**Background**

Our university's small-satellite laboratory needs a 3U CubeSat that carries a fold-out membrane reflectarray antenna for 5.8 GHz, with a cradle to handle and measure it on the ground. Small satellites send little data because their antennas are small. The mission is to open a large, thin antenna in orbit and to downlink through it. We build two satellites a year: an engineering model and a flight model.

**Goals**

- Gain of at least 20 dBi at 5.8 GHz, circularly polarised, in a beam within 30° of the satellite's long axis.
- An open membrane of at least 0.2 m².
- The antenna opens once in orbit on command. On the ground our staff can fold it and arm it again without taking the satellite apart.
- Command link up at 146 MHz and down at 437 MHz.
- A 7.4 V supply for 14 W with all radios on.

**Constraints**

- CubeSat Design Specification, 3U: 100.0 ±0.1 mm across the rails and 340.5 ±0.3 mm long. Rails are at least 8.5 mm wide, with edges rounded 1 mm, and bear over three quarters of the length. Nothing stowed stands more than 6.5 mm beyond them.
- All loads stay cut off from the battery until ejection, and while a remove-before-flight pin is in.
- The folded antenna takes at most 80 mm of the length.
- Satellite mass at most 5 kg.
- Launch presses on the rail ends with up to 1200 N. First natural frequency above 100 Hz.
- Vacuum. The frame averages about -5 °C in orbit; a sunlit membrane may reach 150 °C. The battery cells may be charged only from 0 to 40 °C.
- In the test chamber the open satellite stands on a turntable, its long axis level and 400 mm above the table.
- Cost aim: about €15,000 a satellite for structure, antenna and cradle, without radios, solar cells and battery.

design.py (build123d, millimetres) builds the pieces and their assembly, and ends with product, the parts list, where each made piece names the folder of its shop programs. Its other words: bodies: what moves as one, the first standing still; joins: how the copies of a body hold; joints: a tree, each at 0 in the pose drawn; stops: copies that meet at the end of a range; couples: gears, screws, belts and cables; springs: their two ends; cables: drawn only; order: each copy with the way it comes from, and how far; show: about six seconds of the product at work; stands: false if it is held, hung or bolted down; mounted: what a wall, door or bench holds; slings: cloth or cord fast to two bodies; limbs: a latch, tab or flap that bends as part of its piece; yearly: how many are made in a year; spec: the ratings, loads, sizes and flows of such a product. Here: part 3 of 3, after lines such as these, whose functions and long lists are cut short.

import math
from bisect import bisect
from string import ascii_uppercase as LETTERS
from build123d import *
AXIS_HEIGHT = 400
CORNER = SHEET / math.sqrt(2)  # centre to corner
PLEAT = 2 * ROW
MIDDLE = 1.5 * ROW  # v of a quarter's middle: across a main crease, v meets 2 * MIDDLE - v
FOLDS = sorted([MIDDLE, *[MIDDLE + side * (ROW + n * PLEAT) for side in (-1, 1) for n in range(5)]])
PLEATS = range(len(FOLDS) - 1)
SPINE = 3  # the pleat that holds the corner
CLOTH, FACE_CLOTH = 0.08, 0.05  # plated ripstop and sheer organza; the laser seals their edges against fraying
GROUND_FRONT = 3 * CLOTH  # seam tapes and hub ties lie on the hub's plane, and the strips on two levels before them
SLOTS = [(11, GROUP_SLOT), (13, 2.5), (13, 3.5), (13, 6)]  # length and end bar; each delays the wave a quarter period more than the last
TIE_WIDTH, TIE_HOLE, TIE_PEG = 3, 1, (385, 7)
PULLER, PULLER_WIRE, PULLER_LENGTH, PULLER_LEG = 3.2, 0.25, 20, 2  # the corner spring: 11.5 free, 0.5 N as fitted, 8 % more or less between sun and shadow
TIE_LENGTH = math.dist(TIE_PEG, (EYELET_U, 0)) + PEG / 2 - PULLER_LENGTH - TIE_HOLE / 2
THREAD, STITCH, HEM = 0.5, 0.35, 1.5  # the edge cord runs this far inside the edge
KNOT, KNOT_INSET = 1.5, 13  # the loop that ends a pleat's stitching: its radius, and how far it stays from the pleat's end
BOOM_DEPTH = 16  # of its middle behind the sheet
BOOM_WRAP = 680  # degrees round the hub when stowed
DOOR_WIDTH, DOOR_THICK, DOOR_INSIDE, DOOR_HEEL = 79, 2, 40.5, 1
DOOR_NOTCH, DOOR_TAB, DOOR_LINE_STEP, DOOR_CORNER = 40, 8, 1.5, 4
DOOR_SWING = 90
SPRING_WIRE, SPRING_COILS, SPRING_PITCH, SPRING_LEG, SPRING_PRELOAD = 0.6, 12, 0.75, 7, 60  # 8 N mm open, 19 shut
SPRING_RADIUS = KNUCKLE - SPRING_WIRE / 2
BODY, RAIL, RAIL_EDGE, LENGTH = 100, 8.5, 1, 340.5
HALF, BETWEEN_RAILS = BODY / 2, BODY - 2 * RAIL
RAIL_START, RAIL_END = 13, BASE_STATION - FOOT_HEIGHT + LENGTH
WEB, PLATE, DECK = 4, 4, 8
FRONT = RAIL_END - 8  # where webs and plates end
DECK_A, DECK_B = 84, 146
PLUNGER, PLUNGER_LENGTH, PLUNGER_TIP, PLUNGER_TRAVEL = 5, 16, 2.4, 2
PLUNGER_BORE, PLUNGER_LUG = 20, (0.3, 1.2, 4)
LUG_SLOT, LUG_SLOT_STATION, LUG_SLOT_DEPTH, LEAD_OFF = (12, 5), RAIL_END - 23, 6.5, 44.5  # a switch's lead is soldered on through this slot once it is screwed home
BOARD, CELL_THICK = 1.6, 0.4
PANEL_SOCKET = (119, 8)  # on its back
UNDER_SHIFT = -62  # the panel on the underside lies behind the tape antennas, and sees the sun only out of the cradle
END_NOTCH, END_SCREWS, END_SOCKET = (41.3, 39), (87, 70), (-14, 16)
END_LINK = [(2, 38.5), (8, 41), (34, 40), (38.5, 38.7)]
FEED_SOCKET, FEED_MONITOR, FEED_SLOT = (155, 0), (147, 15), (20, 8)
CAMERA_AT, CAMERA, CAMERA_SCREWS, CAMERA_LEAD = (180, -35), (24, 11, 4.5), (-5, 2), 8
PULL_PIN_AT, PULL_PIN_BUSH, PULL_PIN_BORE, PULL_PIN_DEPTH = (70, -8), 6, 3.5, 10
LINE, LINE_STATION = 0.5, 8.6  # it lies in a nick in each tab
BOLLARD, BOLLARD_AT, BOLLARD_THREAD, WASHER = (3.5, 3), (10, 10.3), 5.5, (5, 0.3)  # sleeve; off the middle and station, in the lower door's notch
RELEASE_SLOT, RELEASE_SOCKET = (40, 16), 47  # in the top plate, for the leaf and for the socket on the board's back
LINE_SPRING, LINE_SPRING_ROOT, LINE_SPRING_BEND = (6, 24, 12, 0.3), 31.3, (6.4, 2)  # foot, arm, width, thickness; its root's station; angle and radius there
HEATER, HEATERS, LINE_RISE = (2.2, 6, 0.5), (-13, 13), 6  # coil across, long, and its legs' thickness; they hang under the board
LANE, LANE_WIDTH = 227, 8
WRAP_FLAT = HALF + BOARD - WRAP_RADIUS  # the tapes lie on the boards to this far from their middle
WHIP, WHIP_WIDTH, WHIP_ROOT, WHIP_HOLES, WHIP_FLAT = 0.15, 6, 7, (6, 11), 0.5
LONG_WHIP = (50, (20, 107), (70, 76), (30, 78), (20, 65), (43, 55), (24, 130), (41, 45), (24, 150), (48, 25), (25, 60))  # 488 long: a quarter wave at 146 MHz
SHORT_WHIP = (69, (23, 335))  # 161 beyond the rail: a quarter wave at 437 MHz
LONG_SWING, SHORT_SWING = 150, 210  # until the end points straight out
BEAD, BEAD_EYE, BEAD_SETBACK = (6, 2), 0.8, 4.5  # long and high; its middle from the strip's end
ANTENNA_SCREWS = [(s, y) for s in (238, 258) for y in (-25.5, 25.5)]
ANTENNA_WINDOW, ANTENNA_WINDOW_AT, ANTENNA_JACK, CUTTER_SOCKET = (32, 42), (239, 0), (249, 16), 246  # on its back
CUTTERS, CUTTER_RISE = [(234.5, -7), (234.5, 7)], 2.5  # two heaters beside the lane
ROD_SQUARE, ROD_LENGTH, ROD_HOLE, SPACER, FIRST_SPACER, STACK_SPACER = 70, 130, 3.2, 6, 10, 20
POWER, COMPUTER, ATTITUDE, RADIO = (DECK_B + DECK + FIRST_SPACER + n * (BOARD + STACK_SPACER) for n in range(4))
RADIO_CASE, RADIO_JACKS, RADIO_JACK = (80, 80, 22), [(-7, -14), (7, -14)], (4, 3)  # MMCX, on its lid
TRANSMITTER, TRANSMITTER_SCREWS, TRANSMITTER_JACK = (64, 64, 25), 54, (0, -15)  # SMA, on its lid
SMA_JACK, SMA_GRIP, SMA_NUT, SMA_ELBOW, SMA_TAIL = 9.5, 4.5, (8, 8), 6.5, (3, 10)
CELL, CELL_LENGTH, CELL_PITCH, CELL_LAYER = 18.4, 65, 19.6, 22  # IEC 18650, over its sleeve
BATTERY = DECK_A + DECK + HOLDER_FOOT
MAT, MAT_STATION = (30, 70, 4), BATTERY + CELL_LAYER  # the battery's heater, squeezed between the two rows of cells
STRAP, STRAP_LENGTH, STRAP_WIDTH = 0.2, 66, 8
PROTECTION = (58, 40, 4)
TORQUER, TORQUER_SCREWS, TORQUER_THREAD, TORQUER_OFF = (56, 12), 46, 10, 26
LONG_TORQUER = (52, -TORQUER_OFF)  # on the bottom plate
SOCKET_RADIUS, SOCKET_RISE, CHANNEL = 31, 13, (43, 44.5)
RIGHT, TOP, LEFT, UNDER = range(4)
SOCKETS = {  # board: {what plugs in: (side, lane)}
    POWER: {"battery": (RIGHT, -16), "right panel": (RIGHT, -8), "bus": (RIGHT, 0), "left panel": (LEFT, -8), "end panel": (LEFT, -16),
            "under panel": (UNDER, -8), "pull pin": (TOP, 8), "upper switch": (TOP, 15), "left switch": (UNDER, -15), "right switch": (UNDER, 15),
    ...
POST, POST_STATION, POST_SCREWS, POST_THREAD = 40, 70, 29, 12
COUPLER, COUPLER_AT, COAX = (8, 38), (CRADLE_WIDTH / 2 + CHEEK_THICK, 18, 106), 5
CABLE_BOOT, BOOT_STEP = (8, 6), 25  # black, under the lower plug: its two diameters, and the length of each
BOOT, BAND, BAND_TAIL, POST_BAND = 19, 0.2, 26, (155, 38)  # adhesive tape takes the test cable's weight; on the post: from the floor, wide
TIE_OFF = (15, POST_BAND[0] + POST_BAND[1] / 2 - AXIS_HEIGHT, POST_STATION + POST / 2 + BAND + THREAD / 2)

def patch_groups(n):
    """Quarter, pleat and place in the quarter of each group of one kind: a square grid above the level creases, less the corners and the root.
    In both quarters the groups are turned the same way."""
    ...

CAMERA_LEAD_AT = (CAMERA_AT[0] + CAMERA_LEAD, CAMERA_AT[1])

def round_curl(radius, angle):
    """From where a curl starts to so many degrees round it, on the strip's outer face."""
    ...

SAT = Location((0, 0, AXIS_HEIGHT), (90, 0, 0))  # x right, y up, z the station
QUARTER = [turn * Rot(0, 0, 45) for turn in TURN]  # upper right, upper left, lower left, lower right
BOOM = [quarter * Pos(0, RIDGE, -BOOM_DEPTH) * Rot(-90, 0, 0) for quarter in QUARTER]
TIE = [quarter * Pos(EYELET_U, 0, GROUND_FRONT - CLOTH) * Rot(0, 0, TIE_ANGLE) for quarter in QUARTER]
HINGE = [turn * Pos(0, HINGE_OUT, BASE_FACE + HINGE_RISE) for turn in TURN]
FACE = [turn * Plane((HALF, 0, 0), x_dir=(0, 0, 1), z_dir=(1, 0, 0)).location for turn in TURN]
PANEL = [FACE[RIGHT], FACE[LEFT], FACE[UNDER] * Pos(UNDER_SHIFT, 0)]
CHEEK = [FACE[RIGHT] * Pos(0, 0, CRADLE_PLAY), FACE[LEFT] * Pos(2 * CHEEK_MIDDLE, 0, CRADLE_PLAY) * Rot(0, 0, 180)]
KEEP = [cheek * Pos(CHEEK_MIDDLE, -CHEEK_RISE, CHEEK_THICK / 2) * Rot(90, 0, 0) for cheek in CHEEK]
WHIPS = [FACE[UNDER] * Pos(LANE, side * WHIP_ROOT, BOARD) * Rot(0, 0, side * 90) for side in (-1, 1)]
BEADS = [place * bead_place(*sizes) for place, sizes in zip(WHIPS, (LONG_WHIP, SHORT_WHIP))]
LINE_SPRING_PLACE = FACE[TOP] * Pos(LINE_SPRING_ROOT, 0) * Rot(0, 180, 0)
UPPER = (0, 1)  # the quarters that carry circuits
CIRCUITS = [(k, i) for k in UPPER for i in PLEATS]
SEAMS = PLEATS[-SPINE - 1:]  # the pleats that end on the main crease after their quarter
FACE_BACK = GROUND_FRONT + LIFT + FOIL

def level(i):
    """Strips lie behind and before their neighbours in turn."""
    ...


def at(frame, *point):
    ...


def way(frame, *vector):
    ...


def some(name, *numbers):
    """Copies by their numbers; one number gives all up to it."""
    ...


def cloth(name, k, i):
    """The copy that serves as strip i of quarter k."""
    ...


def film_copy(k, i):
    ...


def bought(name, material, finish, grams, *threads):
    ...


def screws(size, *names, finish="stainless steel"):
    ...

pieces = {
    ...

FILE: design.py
    "Cable boot": bought(f"heat-shrink cable boot {CABLE_BOOT[0]} x {2 * BOOT_STEP}, adhesive-lined", "rubber EPDM", "black rubber", 1.1),
    **{name: bought(f"adhesive cloth tape, {wide} wide", "fabric", "#3f9a3c fabric", grams)
       for name, wide, grams in (("Coupler tape", BOOT, 0.2), ("Boot tape", BOOT_STEP, 0.1), ("Post tape", POST_BAND[1], 1.3))},
    "Short spacer": bought("aluminium round spacer M3 x 10, plain, outside 6", "aluminium", "aluminium", 0.55),
    "Spacer": bought("aluminium round spacer M3 x 20, plain, outside 6", "aluminium", "aluminium", 1.1),
    **screws(f"ROD M3x{ROD_LENGTH}", "Stack rod"), **screws("ISO4032 M3", "Stack nut"), **screws("ISO4032 M2", "Tape nut", "Spring nut"), **screws("ISO4762 M2x4", "Spring screw", "Tape screw"),
    **screws("ISO4762 M2x4", "Feed screw", finish="#e6dcaa paint"), **screws("ISO4762 M2x5", "Panel screw", "Fork screw", "Antenna screw", "Release screw"),  # the feed's screws wear staking compound
    **screws("ISO4762 M2x6", "Camera screw", "End screw"), **screws("ISO4762 M2x8", "Root screw", "Bollard screw"), **screws("ISO7089 M2", "Bollard washer"),
    **screws("ISO4762 M2.5x8", "Cap screw"), **screws("ISO4762 M3x8", "Foot screw"),
    **screws("ISO4762 M3x10", "Keeper screw"), **screws("ISO4762 M3x12", "Base screw", "Hub screw"), **screws("ISO4762 M3x16", "Battery screw"),
    **screws("ISO4762 M3x30", "Transmitter screw"),
    **screws("ISO4762 M4x10", "Nose screw", finish="blackened steel"), **screws("ISO4762 M4x12", "Cheek screw"), **screws("ISO4762 M5x12", "Post screw"),
    **screws("ISO10642 M2x5", "Door screw"), **screws("ISO10642 M3x16", "Torquer screw"),
    **screws("ISO10642 M3x10", "Frame screw", "Plate screw", "Long torquer screw"),
}

bodies, joints, joins, slings, springs, stops, threads, edge_cord = {"satellite": []}, [], [], [], [], [], [], []
GROUPS = [(f"Patch group {LETTERS[kind]}-{n}", k, i) for kind in range(len(SLOTS)) for n, (k, i, _) in enumerate(patch_groups(kind), 1)]
TIES = some("Upper corner tie", 2) + some("Corner tie", 2)


def pleat_body(k, i):
    return f"pleat {k % 4 + 1}.{i + 1}"


def groups_on(k, i):
    return [copy for copy, *place in GROUPS if place == [k, i]]


def seam(tape, strips, k, i):
    """A tape joins the end of pleat i to its twin in the next quarter."""
    ends = ((k, i), ((k + 1) % 4, PLEATS[-1] - i))
    bodies[pleat_body(k, i)].append(tape)
    joins.extend([tape, cloth(strips, *end), "sew"] for end in ends)
    slings.append([tape, *[pleat_body(*end) for end in ends]])


def stitching(body, quarter, v, z, finish, knot=False):
    """Along a pleat, from end to end."""
    start, end = abs(v - 2 * MIDDLE) + HEM + 1, CORNER - abs(v) - (KNOT_INSET if knot else HEM + 1)
    loop = [(end + KNOT * math.sin(a), v + KNOT * (1 - math.cos(a)), a) for a in (0, math.pi / 2, math.pi, 1.5 * math.pi)] + [(end - KNOT, v - 3 * KNOT, 1.5 * math.pi)]
    points = [(start, v, 0), *(loop if knot else loop[:1])]
    threads.append({"d": STITCH, "finish": finish, "through": [[body, at(quarter, x, y, z), way(quarter, math.cos(a), math.sin(a), 0)] for x, y, a in points]})


def hinge(name, on, point, axis, travel, **more):
    joints.append({"name": name, "type": "hinge", "on": on, "moves": name, "at": point, "axis": axis, "range": [0, travel], **more})


for k, (quarter, pin) in enumerate(zip(QUARTER, HINGE)):
    n = k + 1
    # A spring throws each door open against the base plate as soon as the line round the tabs is melted.
    bodies[f"door {n}"] = [f"Door-{n}", f"Left hinge leaf-{n}", f"Right hinge leaf-{n}", *some("Door screw", 4 * n - 3, 4 * n)]
    hinge(f"door {n}", "satellite", at(pin, 0, 0, 0), way(pin, 1, 0, 0), DOOR_SWING)
    stops += [{"joint": f"door {n}", "at": angle, "between": [f"Door-{n}", stop]} for angle, stop in ((0, "Base plate-1"), (DOOR_SWING, "Rear bulkhead-1"))]
    tips = [at(pin, side * SPRING_COILS * SPRING_PITCH / 2, side * SPRING_LEG, -SPRING_RADIUS) for side in (-1, 1)]
    springs.append({"copy": f"Door spring-{n}", "from": ["satellite", tips[0]], "to": [f"door {n}", tips[1]]})
    bodies[f"boom {n}"] = [f"Boom-{n}", f"Boom tip-{n}", f"Corner spring-{n}"]
    hinge(f"boom {n}", "satellite", at(SAT, 0, 0, -BOOM_DEPTH), way(SAT, 0, 0, -1), BOOM_WRAP, flexes=f"Boom-{n}")
    spine = cloth("Ground pleat", k, SPINE)
    joins += [[f"Boom tip-{n}", f"Boom-{n}", "glue"], [TIES[k], f"Corner spring-{n}", "tie"], [TIES[k], spine, "sew"], [f"Eyelet-{n}", spine, "crimp"], [f"Hub tie-{n}", spine, "sew"]]
    hooks = [at(TIE[k], TIE_LENGTH + TIE_HOLE / 2 + x, 0, CLOTH / 2) for x in (PULLER_LENGTH, 0)]
    springs.append({"copy": f"Corner spring-{n}", "from": [f"boom {n}", hooks[0]], "to": [pleat_body(k, SPINE), hooks[1]]})
    slings.append([f"Hub tie-{n}", "satellite", pleat_body(k, SPINE)])
    # The pleats stand up beside the boom, ridge and valley in turn. Wound up, they also curl round the hub and their circuits lie flat
    for i in PLEATS:
        name, ground, inner = pleat_body(k, i), cloth("Ground pleat", k, i), i + (1 if i < SPINE else -1)
        bodies[name] = [ground]
        if i == SPINE:
            bodies[name] += [f"Eyelet-{n}", TIES[k]]
            hinge(name, f"boom {n}", hooks[0], way(quarter, 1, 0, 0), 90, flexes=TIES[k])
        else:
            fold = FOLDS[max(i, inner)]
            hinge(name, pleat_body(k, inner), at(quarter, CORNER / 2, fold, 2 * CLOTH), way(quarter, 1 if i % 2 else -1, 0, 0), 180, flexes=ground)
            joins.append([ground, cloth("Ground pleat", k, inner), "sew"])
            stitching(name, quarter, fold, GROUND_FRONT + STITCH / 2, "#57504a thread")  # silver-plated, so that the ground is unbroken
        if i in SEAMS:
            seam(f"Root seam tape-{n}" if i == SEAMS[0] else f"Seam tape-{3 * k + SEAMS.index(i)}", "Ground pleat", k, i)
        # The face cloth is one sheet over both upper quarters. A circuit can lean only across its length, and those of the two quarters lie square to each other,
        # so once the ties draw the face cloth taut, each quarter holds the other's circuits upright.
        if k in UPPER:
            film, face = film_copy(k, i), cloth("Face pleat", k, i)
            bodies[name] += [film, face, *groups_on(k, i)]
            joins += [[film, ground, "glue"], [face, film, "sew"], *[[group, film, "glue"] for group in groups_on(k, i)]]
            joins.append([face, TIES[k] if i == SPINE else cloth("Face pleat", k, inner), "sew"])
            if i != SPINE:
                slings.append([face, name, pleat_body(k, inner)])
            if k == 0 and i in SEAMS:
                seam(f"Face seam tape-{SEAMS.index(i) + 1}", "Face pleat", k, i)
        v, third = (FOLDS[i] + FOLDS[i + 1]) / 2, (FOLDS[i + 1] - FOLDS[i]) / 3
        z = THREAD / 2 + (FACE_BACK + 2 * FACE_CLOTH if k in UPPER else GROUND_FRONT)
        stitching(name, quarter, v, z, "#e8dcb4 thread", knot=True)
        hem = [[name, at(quarter, CORNER - HEM * math.sqrt(2) - abs(w), w, z), way(quarter, -math.copysign(1, w), 1, 0)] for w in (v - third, v + third)]
        if i == SPINE:  # at the corner the cord makes a bight through the spring's eye, so that the spring draws it too
            bight = [[f"boom {n}", at(TIE[k], TIE_LENGTH + 1 + x, y, CLOTH + THREAD / 2), way(TIE[k], -y / 2, x / 2, 0)] for x, y in ((0, -2), (2, 0), (0, 2))]
            hem[1:1] = [[name, at(quarter, CORNER - 2 * HEM, -HEM / 2, z), way(quarter, 1, 0, 0)], *bight, [name, at(quarter, CORNER - HEM, 2 * HEM, z), way(quarter, -1, 0, 0)]]
        edge_cord += hem

# For launch the short tape is wrapped one way round the body and the long one over it the other way, about 4 mm high on the boards and below the rails' faces.
# A nylon line goes on round the lane from the long tape's bead, through both tape heaters, to a screw of the antenna board.
for place, (straight, first, *_), swing, bead, size, aft in zip(WHIPS, (LONG_WHIP, SHORT_WHIP), (LONG_SWING, SHORT_SWING), BEADS, ("Long", "Short"), (-1, 1)):
    name = f"{size.lower()} tape"
    bodies[name] = [f"{size} tape bead-1"]
    hinge(name, "satellite", at(place * Pos(straight, 0) * round_curl(first[0], 90), 0, 0, 0), way(place, 0, 1, 0), swing, flexes=f"{size} tape antenna-1")
    joins += [[f"{size} tape bead-1", f"{size} tape antenna-1", "glue"], [f"{size} tape antenna-1", "Antenna board-1", "solder"]]
    # Its tie runs through the bead's eye and hangs from there to the post.
    eye = [[name, at(bead, 0, aft * y, BEAD[1] / 2), way(bead, 0, aft, 0)] for y in (-WHIP_WIDTH / 2, WHIP_WIDTH)]
    hanging = ["satellite", at(bead, 0, 3 * aft * WHIP_WIDTH, 0)[:2] + [AXIS_HEIGHT - 115], way(SAT, 0, -1, -0.5)]
    threads.append({"d": THREAD, "finish": "#e8dcb4 thread", "through": [*eye, hanging, ["satellite", at(SAT, *TIE_OFF), way(SAT, 0, -1, 0)]]})

bodies["pull pin"] = ["Pull pin-1"]
joints.append({"name": "pull pin", "type": "slide", "on": "satellite", "moves": "pull pin", "at": at(FACE[TOP], *PULL_PIN_AT, 0), "axis": way(FACE[TOP], 0, 0, 1),
               "range": [0, 2 * PULL_PIN_DEPTH], "loose": True})

joins += [[f"Side solar cell-{n + 1}", f"Side panel-{n // 3 + 1}", "glue"] for n in range(9)]
joins += [[f"Side cell tab-{n + 1}", f"Side panel-{n // 6 + 1}", "solder"] for n in range(18)] + [[copy, "End panel-1", "solder"] for copy in some("End cell tab", 6)]
joins += [[copy, "End panel-1", "glue"] for copy in (*some("End solar cell", 2), "Access frame-1")] + [["Access socket-1", "End panel-1", "solder"]]
joins += [[copy, "Release board-1", "solder"] for copy in some("Heater", 2)]
joins += [[copy, "Hub-1", "press"] for copy in some("Root dowel", 8)] + [[copy, "Cradle-1", "press"] for copy in some("Cradle pin", 2)]
joins += [[copy, "Antenna board-1", "solder"] for copy in some("Tape heater", 2)] + [[copy, "Base plate-1", "press"] for copy in some("Base dowel", 2)]
joins += [[f"Keeper pad-{n}", f"Keeper-{n}", "glue"] for n in (1, 2)]
joins += [["Coupler tape-1", "Cheek-1", "glue"], ["Coupler tape-1", "Coax coupler-1", "glue"], ["Post tape-1", "Post-1", "glue"]]
joins += [["Cable boot-1", "Coax coupler-1", "glue"], ["Boot tape-1", "Cable boot-1", "glue"], ["Camera sleeve-1", "Top plate-1", "press"]]
joins += [[f"Cell-{n + 1}", strap, "weld"] for n in range(8) for strap in (f"Cell strap-{n // 4 + 1}", "Bridge strap-1")]
joins += [[copy, holder, "glue"] for copy in (*some("Cell", 8), "Battery protection-1") for holder in some("Cell holder", 2)]
joins += [["Battery heater-1", copy, "glue"] for copy in some("Cell", 8)]  # with silicone


def lead(d, finish, *corners):
    """A cable along straight runs between corners in the satellite's axes, with bends of 3.3 diameters."""
    points, through = [Vector(c) for c in corners], []
    ways = [(b - a).normalized() for a, b in zip(points, points[1:])]
    for n, point in enumerate(points):
        before, after = ways[max(n - 1, 0)], ways[min(n, len(ways) - 1)]
        back = 3.3 * d * math.tan(math.radians(before.get_angle(after)) / 2)
        through += [(point - before * back, before), (point + after * back, after)] if back > 0.01 else [(point, after)]
    return {"d": d, "finish": finish, "through": [["satellite", at(SAT, *p), way(SAT, *w)] for p, w in through]}


def beside(side, radius, lane, station):
    return tuple((Rot(0, 0, 90 * side) * Pos(radius, lane, station)).position)


def rise(station, side, lane):
    """From a socket up, and over into the channel along that side."""
    return [beside(side, radius, lane, station + up) for radius, up in ((SOCKET_RADIUS, 0), (SOCKET_RADIUS, SOCKET_RISE), (CHANNEL[side % 2], SOCKET_RISE))]


def wire(board, plug, d, *far):
    """From a board's socket along its channel to further points (radius, station), or to corners given outright; radius 0 is the channel."""
    side, lane = SOCKETS[board][plug]
    ends = [beside(side, p[0] or CHANNEL[side % 2], lane, p[1]) if len(p) == 2 else p for p in far]
    return lead(d, "white plastic", *rise(board + BOARD, side, lane), *ends)


def between(board, other, plug, top=BOARD):
    return wire(board, plug, 1.8, *rise(other + top, *SOCKETS[board][plug])[::-1])


RAIL_MIDDLE, BATTERY_TOP, TORQUER_AXIS = HALF - RAIL / 2, BATTERY + 2 * CELL_LAYER + 2.5, FRONT - DECK - TORQUER[1] / 2
OVER_TABS, TAB_EDGE, COIL = DOOR_INSIDE + DOOR_THICK + LINE / 2, DOOR_WIDTH / 2 - DOOR_LINE_STEP, HALF - LINE_RISE
OVER_LEAF = HALF - (LINE_SPRING_ROOT - LINE_STATION) * math.tan(math.radians(LINE_SPRING_BEND[0])) + LINE / 2
HITCH = (BOLLARD[0] + LINE) / 2
LINE_WAY = [*[(BOLLARD_AT[0] + x * HITCH, y - OVER_TABS, BOLLARD_AT[1] + z * HITCH) for x, y, z in ((1, 1, -0.2), (1, 1, 1), (-1, 0.5, 1), (-1, 0, -1))],
            *[(x, y, LINE_STATION) for x, y in ((TAB_EDGE, -OVER_TABS), (OVER_TABS, -TAB_EDGE), (OVER_TABS, TAB_EDGE), (TAB_EDGE, OVER_TABS), (DOOR_NOTCH / 2, OVER_TABS),
                                                (HEATERS[1] + HEATER[1] / 2 + 1, COIL), (HEATERS[1] - HEATER[1] / 2 - 1, COIL), (LINE_SPRING[2] / 2 + 1, OVER_LEAF))]]
STRAP_X, FEED_TOP = CELL_LENGTH / 2 + STRAP, HALF + BOARD
LEAD_STATION, LOOP = LUG_SLOT_STATION - 2.5, 8.5
ELBOW_END = (0, SMA_TAIL[1] - TRANSMITTER_JACK[1], DECK_A - TRANSMITTER[2] - SMA_JACK - SMA_NUT[1] + SMA_GRIP - SMA_ELBOW / 2)
LID, BEHIND_BOARD, CUT = RADIO + RADIO_CASE[2], 1.4 - HALF, -HALF - BOARD - CUTTER_RISE


def panel_lead(plug, s):
    """Past the panel's socket at station s, and back to it in a loop."""
    side, lane = SOCKETS[POWER][plug]
    back = [beside(side, CHANNEL[side % 2], lane + LOOP, station) for station in (s - 15, s + 17)]
    return wire(POWER, plug, 1.2, (0, s - 15), *back, (HALF - 1.5, s + 17), (HALF - 1.5, s))


# Supply: three side panels of 3 cells (7.2 V, 0.63 A each) and the end panel (4.8 V, 0.5 A) each step up to 12.9 V, and rest when their cells sag under 90 %.
#   They, or the umbilical in the end panel's lead (13 V, 1 A), feed the charger: 1.5 A to 8.26 V, ended by a timer, from 0 to 40 C only.
#   The battery's heater (12.9 V, 0.27 A, with a resettable fuse) hangs on the charger's inlet, ahead of its blocking diode: it keeps the cells warm enough to charge, and can't drain them.
#   The battery is 2S4P, 7.4 V, 13 Ah, with 5 A protection and a 3 A fuse.
# Stop circuit: four transistors in series between battery and bus, one each for the pull pin and the three separation switches. Any one cuts all loads;
#   the pin's second pole also cuts the panels off the charger.
# Rails from the power board, by the bus lead: battery 7.4 V 2 A on three contacts, 5 V 1 A on two, 3.3 V 0.3 A on one, and five returns: 0.7 A at most on a 2 A contact.
# Computer board: the transmitter (battery, 1.2 A), command radio (5 V, 0.6 A), attitude board (5 V, 0.3 A) and camera (3.3 V, 0.1 A) each have a lead
#   and a switch with a resettable fuse. It arms and fires the two tape heaters (battery, 0.75 A each) by the cutter lead.
# Release board: one arming and two firing transistors, two heaters (battery, 0.75 A each), and a switch that the line spring closes once the line has parted.
#   The heaters are on only while the sheet is wound up, 5 mm from them; that switch has them turned off before it opens.
# Attitude board: gyro, magnetometer, and three bridges for the torquers (5 V, 0.08 A each).
# Each lead to an outer board has a loop of 30 mm or more, so that it is plugged in before the board is screwed down.
cables = [
    wire(POWER, "battery", 1.8, (0, BATTERY_TOP), (PROTECTION[0] / 2, BATTERY_TOP)),
    *[lead(1.4, colour, (side * STRAP_X, y, z), (side * 38, y, z), (side * 38, y, BATTERY_TOP), (side * PROTECTION[0] / 2, y, BATTERY_TOP))
      for side, y, z, colour in ((1, 4, BATTERY + CELL_LAYER / 2, "red plastic"), (1, 12, BATTERY + 1.5 * CELL_LAYER, "black plastic"), (-1, 4, BATTERY + CELL_LAYER, "blue plastic"))],
    wire(POWER, "battery heater", 1.2, (0, MAT_STATION), (MAT[1] / 2, MAT_STATION)),
    panel_lead("right panel", PANEL_SOCKET[0]), panel_lead("left panel", PANEL_SOCKET[0]), panel_lead("under panel", PANEL_SOCKET[0] + UNDER_SHIFT),
    wire(POWER, "end panel", 1.8, (0, TORQUER_AXIS - 2), *[(x, y, TORQUER_AXIS - 2) for x, y in ((-30, END_SOCKET[1]), (-30, -4), (END_SOCKET[0], -4), END_SOCKET)], (*END_SOCKET, FRONT)),
    wire(POWER, "pull pin", 1.2, (0, PULL_PIN_AT[0] + 4)),
    *[wire(POWER, plug, 0.9, (0, LEAD_STATION), (x * RAIL_MIDDLE, y * LEAD_OFF, LEAD_STATION), (x * RAIL_MIDDLE, y * RAIL_MIDDLE, RAIL_END - PLUNGER_LENGTH - PLUNGER_LUG[2]))
      for plug, x, y in (("upper switch", -1, 1), ("left switch", -1, -1), ("right switch", 1, -1))],
    wire(COMPUTER, "release", 1.8, (0, RELEASE_SOCKET - 16), *[(-20, y, RELEASE_SOCKET - 16) for y in (0, 30)], (-20, 30, RELEASE_SOCKET), (0, 30, RELEASE_SOCKET), (0, HALF - 1.5, RELEASE_SOCKET)),
    between(POWER, COMPUTER, "bus"), between(COMPUTER, ATTITUDE, "attitude"), between(COMPUTER, RADIO, "radio", RADIO_CASE[2]),
    wire(COMPUTER, "transmitter", 1.8, (0, DECK_A - 12), (TRANSMITTER[0] / 2, DECK_A - 12)),
    wire(COMPUTER, "camera", 1.2, (0, CAMERA_LEAD_AT[0]), (CAMERA_AT[1], CHANNEL[1], CAMERA_LEAD_AT[0]), (CAMERA_AT[1], HALF, CAMERA_LEAD_AT[0])),
    wire(COMPUTER, "cutter", 1.2, (0, LID + 3), (28, LID + 3), (2, -28, LID + 13), (2, -43, LID + 13), (2, -CHANNEL[1], LID + 4), (0, BEHIND_BOARD, CUTTER_SOCKET + 3), (0, BEHIND_BOARD, CUTTER_SOCKET)),
    *[wire(ATTITUDE, plug, 1.2, (0, TORQUER_AXIS), (TORQUER_OFF + 5.5, TORQUER_AXIS)) for plug in ("x torquer", "y torquer")],
    wire(ATTITUDE, "z torquer", 1.2, (0, LONG_TORQUER[0]), (TORQUER_OFF - 5.5, PLATE + TORQUER[1] / 2 - HALF, LONG_TORQUER[0])),
    # 50 ohm lines: transmitter to feed, radio to both tapes, and the feed's monitor port to the test receiver
    lead(1.4, "#c08050 plastic", ELBOW_END, (0, CHANNEL[1] - 10, ELBOW_END[2]), (20, CHANNEL[1] - 10, ELBOW_END[2]), (20, CHANNEL[1], ELBOW_END[2]), (20, CHANNEL[1], DECK_A - 28),
         (0, CHANNEL[1], DECK_A - 8), (0, CHANNEL[1], FEED_SOCKET[0] - 12), (0, HALF - 1.2, FEED_SOCKET[0] - 3), (0, HALF - 1.2, FEED_SOCKET[0])),
    *[lead(1.2, "#c08050 plastic", (x, y, LID + RADIO_JACK[1]), (x, y, TORQUER_AXIS), (x, -43, TORQUER_AXIS), (x, BEHIND_BOARD + 2, LANE + 8),
           (math.copysign(ANTENNA_JACK[1], x), BEHIND_BOARD + 1, LANE + 8), (math.copysign(ANTENNA_JACK[1], x), BEHIND_BOARD, ANTENNA_JACK[0])) for x, y in RADIO_JACKS],
    lead(2.2, "#7f9fd8 plastic", (FEED_MONITOR[1], FEED_TOP + 1.2, FEED_MONITOR[0]), (FEED_MONITOR[1] + 8, FEED_TOP + 2, FEED_MONITOR[0] - 16), (COUPLER_AT[0], FEED_TOP + 3, COUPLER_AT[2]), COUPLER_AT),
    lead(COAX, "#7a4a9a plastic", (COUPLER_AT[0], COUPLER_AT[1] - COUPLER[1] - BOOT, COUPLER_AT[2]), (COUPLER_AT[0], -90, COUPLER_AT[2]), (POST / 2 + 3, -200, POST_STATION), (POST / 2 + 3, 3 - AXIS_HEIGHT, POST_STATION)),
    # the return lead of the end panel's cells
    lead(1.2, "white plastic", *[(x, y, FRONT + BOARD + 0.6) for x, y in END_LINK]),
    # The nylon hold-down line is knotted to one bollard, drawn to 25 N, and hitched to the other. It is melted in the open, and each half stays on its bollard.
    lead(LINE, "#7fd8c0 cord", *[(side * x, y, z) for side in (1, -1) for x, y, z in LINE_WAY[::side]]),
    # what is left of the tapes' wrapping line: through both heaters to its screw
    lead(LINE, "#7fd8c0 cord", (-WRAP_FLAT / 2, CUT, CUTTERS[0][0]), (WRAP_FLAT / 2, CUT, CUTTERS[0][0]), (-ANTENNA_SCREWS[0][1] - 2, CUT + CUTTER_RISE - LINE, ANTENNA_SCREWS[0][0] - 1)),
    # the stitching of each pleat and fold, and the tapes' ties
    *threads,
    # The cord round the sheet's edge shares the corner springs' pull. It draws all pleats open and, sewn to the face cloth, pulls the circuits upright.
    {"d": THREAD, "finish": "#e8dcb4 thread", "through": edge_cord + edge_cord[:1]},
]


def put(frame, direction, *copies, travel=60):
    """One step for each list of copies, all from the same side."""
    return [{"put": [c] if isinstance(c, str) else c, "from": way(frame, *direction), "travel": travel} for c in copies]


def group(name, first, *steps):
    return [{"group": name, "steps": [{"put": [first]}, *[step for some_steps in steps for step in some_steps]]}]


FORE, AFT, OUT, IN = (0, 0, 1), (0, 0, -1), (0, 0, 1), (0, 0, -1)
EACH = [(k, i) for k in range(4) for i in PLEATS]
GROUNDS, FACES = ([[cloth(name, k, i) for k, i in strips if level(i) == n] for n in (0, 1)] for name, strips in (("Ground pleat", EACH), ("Face pleat", CIRCUITS)))
order = [
    *[step for k, i in CIRCUITS if groups_on(k, i) for step in group(f"circuit {k + 1}.{i + 1}", film_copy(k, i), put(SAT, FORE, groups_on(k, i), travel=20))],
    *group("face", FACES[0][0], put(SAT, FORE, FACES[0][1:], FACES[1], some("Face seam tape", 4), travel=20),
           put(SAT, AFT, *[f"@circuit {k + 1}.{i + 1}" if groups_on(k, i) else film_copy(k, i) for k, i in CIRCUITS], travel=20)),
    *group("sheet", GROUNDS[0][0], put(SAT, FORE, GROUNDS[0][1:], GROUNDS[1], travel=20), put(SAT, AFT, some("Root seam tape", 4), some("Seam tape", 12), some("Hub tie", 4), travel=20),
           put(SAT, FORE, TIES, some("Eyelet", 4), "@face", travel=20)),
    *[step for n, pin in enumerate(HINGE, 1) for step in group(
        f"door {n}", f"Hinge fork-{n}", put(pin, FORE, f"Door spring-{n}"), put(pin, (1, 0, 0), f"Hinge pin-{n}", f"Right hinge leaf-{n}"), put(pin, (-1, 0, 0), f"Left hinge leaf-{n}"),
        put(pin, AFT, f"Door-{n}", some("Door screw", 4 * n - 3, 4 * n)))],
    *group("release", "Release board-1", put(FACE[TOP], IN, some("Heater", 2), "Line spring-1", some("Spring screw", 2)), put(FACE[TOP], OUT, some("Spring nut", 2))),
    *group("plinth", "Rear bulkhead-1", put(FACE[UNDER], OUT, some("Bollard", 2), some("Bollard washer", 2), some("Bollard screw", 2))),
    *group("hub", "Hub-1", *[put(p, OUT, some("Root dowel", 2 * n - 1, 2 * n)) for n, p in enumerate(BOOM, 1)]),
    *group("antenna", "Base plate-1",
           put(SAT, AFT, some("Rail foot", 4)), put(SAT, FORE, some("Foot screw", 4), some("Base dowel", 2), *[f"@door {n}" for n in range(1, 5)], some("Fork screw", 8)),
           put(SAT, FORE, "@hub"), put(SAT, AFT, some("Base screw", 4)),
           *[put(p, OUT, f"Boom-{n}", f"Root clamp-{n}", f"Root screw-{n}", travel=14) + put(p, IN, f"Boom tip-{n}") for n, p in enumerate(BOOM, 1)],
           put(SAT, FORE, "@sheet", "Hub cap-1", some("Cap screw", 4)), [{"put": some("Corner spring", 4), "in_place": "opened"}],
           put(SAT, FORE, "@plinth", some("Hub screw", 4))),
    *group("battery deck", "Deck-1",
           put(SAT, FORE, some("Cell holder", 2)), put(SAT, AFT, some("Battery screw", 4)), put(SAT, FORE, "Battery protection-1"),
           put(SAT, (1, 0, 0), some("Cell", 8), some("Cell strap", 2), travel=80), put(SAT, (-1, 0, 0), "Bridge strap-1"), put(FACE[TOP], OUT, "Battery heater-1", travel=90),
           put(SAT, AFT, "Transmitter-1", some("Transmitter screw", 4), "Transmitter plug-1")),
    *group("stack", "Deck-2",
           put(SAT, FORE, some("Stack rod", 4), some("Short spacer", 4), "Power board-1", some("Spacer", 1, 4), "Computer board-1", some("Spacer", 5, 8), "Attitude board-1", some("Spacer", 9, 12),
               "Command radio-1", some("Stack nut", 4), travel=ROD_LENGTH + 10)),
    *group("front", "Front bulkhead-1", put(SAT, AFT, some("Torquer", 2)), put(SAT, FORE, some("Torquer screw", 4))),
    *group("top", "Top plate-1", put(FACE[TOP], IN, "Pull pin socket-1", "Camera sleeve-1"), put(FACE[TOP], OUT, "Pull pin-1", "Camera-1", some("Camera screw", 2))),
    *group("bottom", "Bottom plate-1", put(FACE[UNDER], IN, "Torquer-3"), put(FACE[UNDER], OUT, some("Long torquer screw", 2))),
    *group("tapes", "Antenna board-1", put(FACE[UNDER], OUT, some("Tape heater", 2), "Long tape antenna-1", "Short tape antenna-1", some("Tape screw", 4), travel=12),
           put(FACE[UNDER], IN, some("Tape nut", 4))),
    *[step for n, p in enumerate(PANEL, 1) for step in group(f"panel {n}", f"Side panel-{n}", put(p, OUT, *[[f"Side solar cell-{m}", *some("Side cell tab", 2 * m - 1, 2 * m)] for m in range(3 * n - 2, 3 * n + 1)]))],
    *group("end panel", "End panel-1", put(SAT, FORE, *[[f"End solar cell-{m}", *some("End cell tab", 3 * m - 2, 3 * m)] for m in (1, 2)], "Access socket-1", "Access frame-1")),
    # The switches are screwed in and wired while the side frames lie on the bench.
    *group("right frame", "Side frame-1", put(SAT, FORE, ["Separation switch-3", "Switch plunger-3"], ["Separation spring-1", "Spring plunger-1"])),
    *group("satellite", "Side frame-2",
           *[put(SAT, FORE, [f"Separation switch-{n}", f"Switch plunger-{n}"]) for n in (1, 2)],
           put(FACE[RIGHT], OUT, "@antenna", "@battery deck", "@stack", travel=120), put(SAT, FORE, "@front"), put(FACE[LEFT], OUT, some("Frame screw", 9, 16)),
           put(FACE[RIGHT], OUT, "@right frame", some("Frame screw", 8)),
           put(FACE[TOP], OUT, "@top", some("Plate screw", 8), "Feed board-1", some("Feed screw", 6), "@release", some("Release screw", 4)),
           put(FACE[UNDER], OUT, "@bottom", some("Plate screw", 9, 16), "@tapes", some("Antenna screw", 4)),
           *[put(p, OUT, f"@panel {n}", some("Panel screw", 4 * n - 3, 4 * n)) for n, p in enumerate(PANEL, 1)],
           put(SAT, FORE, "@end panel", some("End screw", 4))),
    *[step for n, p in enumerate(KEEP, 1) for step in group(f"keeper {n}", f"Keeper-{n}", put(p, IN, f"Keeper pad-{n}"))],
    {"put": ["Post-1"]},
    *put(FACE[TOP], OUT, "Cradle-1", some("Cradle pin", 2), some("Post screw", 4), "Nose block-1"), *put(FACE[UNDER], OUT, some("Nose screw", 2)),
    *[step for n, p in enumerate(CHEEK, 1) for step in put(p, OUT, f"Cheek-{n}", some("Cheek screw", 4 * n - 3, 4 * n))],
    *put(FACE[TOP], OUT, "@satellite", travel=120),  # with its tapes straight; they are curled and tied afterwards
    *put(SAT, FORE, ["Long tape bead-1", "Short tape bead-1"]),
    *put(FACE[TOP], OUT, "@keeper 1", "@keeper 2", some("Keeper screw", 4)),
    *put(FACE[RIGHT], OUT, "Coax coupler-1"),
    *put(FACE[UNDER], OUT, "Cable boot-1"),
    {"put": ["Coupler tape-1", "Boot tape-1", "Post tape-1"], "in_place": "wound"},
]


def fold_ratio(i):
    """A fold turns by the tilts of the pleats on both its sides. The half pleats lag, and close only as the roots curl round the hub."""
    tilts = [2 / 3 if FOLDS[n + 1] - FOLDS[n] < PLEAT else 1 for n in PLEATS]
    return 1 if i == SPINE else tilts[i] + tilts[i + (1 if i < SPINE else -1)]


def pose(tilt, wound):
    """The pleats standing at that angle, and the booms so far round the hub."""
    return {"boom 1": wound, pleat_body(0, SPINE): tilt}


def doors(angle):
    return {f"door {n}": angle for n in range(1, 5)}


product = {
    "name": "Origami membrane reflectarray on a 3U satellite",
    "yearly": 2,
    "pieces": pieces,
    "bodies": bodies,
    "joints": joints,
    "joins": joins,
    "limbs": [{"name": "line spring", "of": "Line spring-1", "box": [[1, -7, 0], [28, 7, 5]], "at": at(LINE_SPRING_PLACE, 1, 0, 0.3), "axis": way(LINE_SPRING_PLACE, 0, -1, 0), "range": [0, 5]}],
    "slings": slings,
    "springs": springs,
    "stops": stops,
    "couples": [  # the edge cord ties booms and pleats together, so that they open about evenly, at no fixed ratio
        *[{"follows": f"boom {n}", "drive": "boom 1", "ratio": 1, "cable": True} for n in (2, 3, 4)],
        *[{"follows": pleat_body(k, i), "drive": pleat_body(0, SPINE), "ratio": fold_ratio(i), "cable": True} for k, i in EACH if (k, i) != (0, SPINE)],
    ],
    "cables": cables,
    "order": order,
    "show": [
        {"move": {"pull pin": 2 * PULL_PIN_DEPTH}, "seconds": 0.4},
        {"move": doors(DOOR_SWING / 2), "seconds": 0.6}, {"move": doors(0), "seconds": 0.3},
        {"move": pose(88, 367), "seconds": 1.2}, {"move": pose(65, 120), "seconds": 1.2}, {"move": pose(0, 0), "seconds": 1.6},
        {"move": {"long tape": LONG_SWING, "short tape": SHORT_SWING}, "seconds": 0.8},
    ],
    "stands": False,  # the post is bolted down
    "mounted": ["Post-1"],
    "spec": {"grams": 4100 + 1650, "volts": 7.4, "watts": 14, "hot": {copy: 320 for copy in some("Heater", 2) + some("Tape heater", 2)} | {"Battery heater-1": 30}},  # the satellite, and an estimate for cradle and post
}
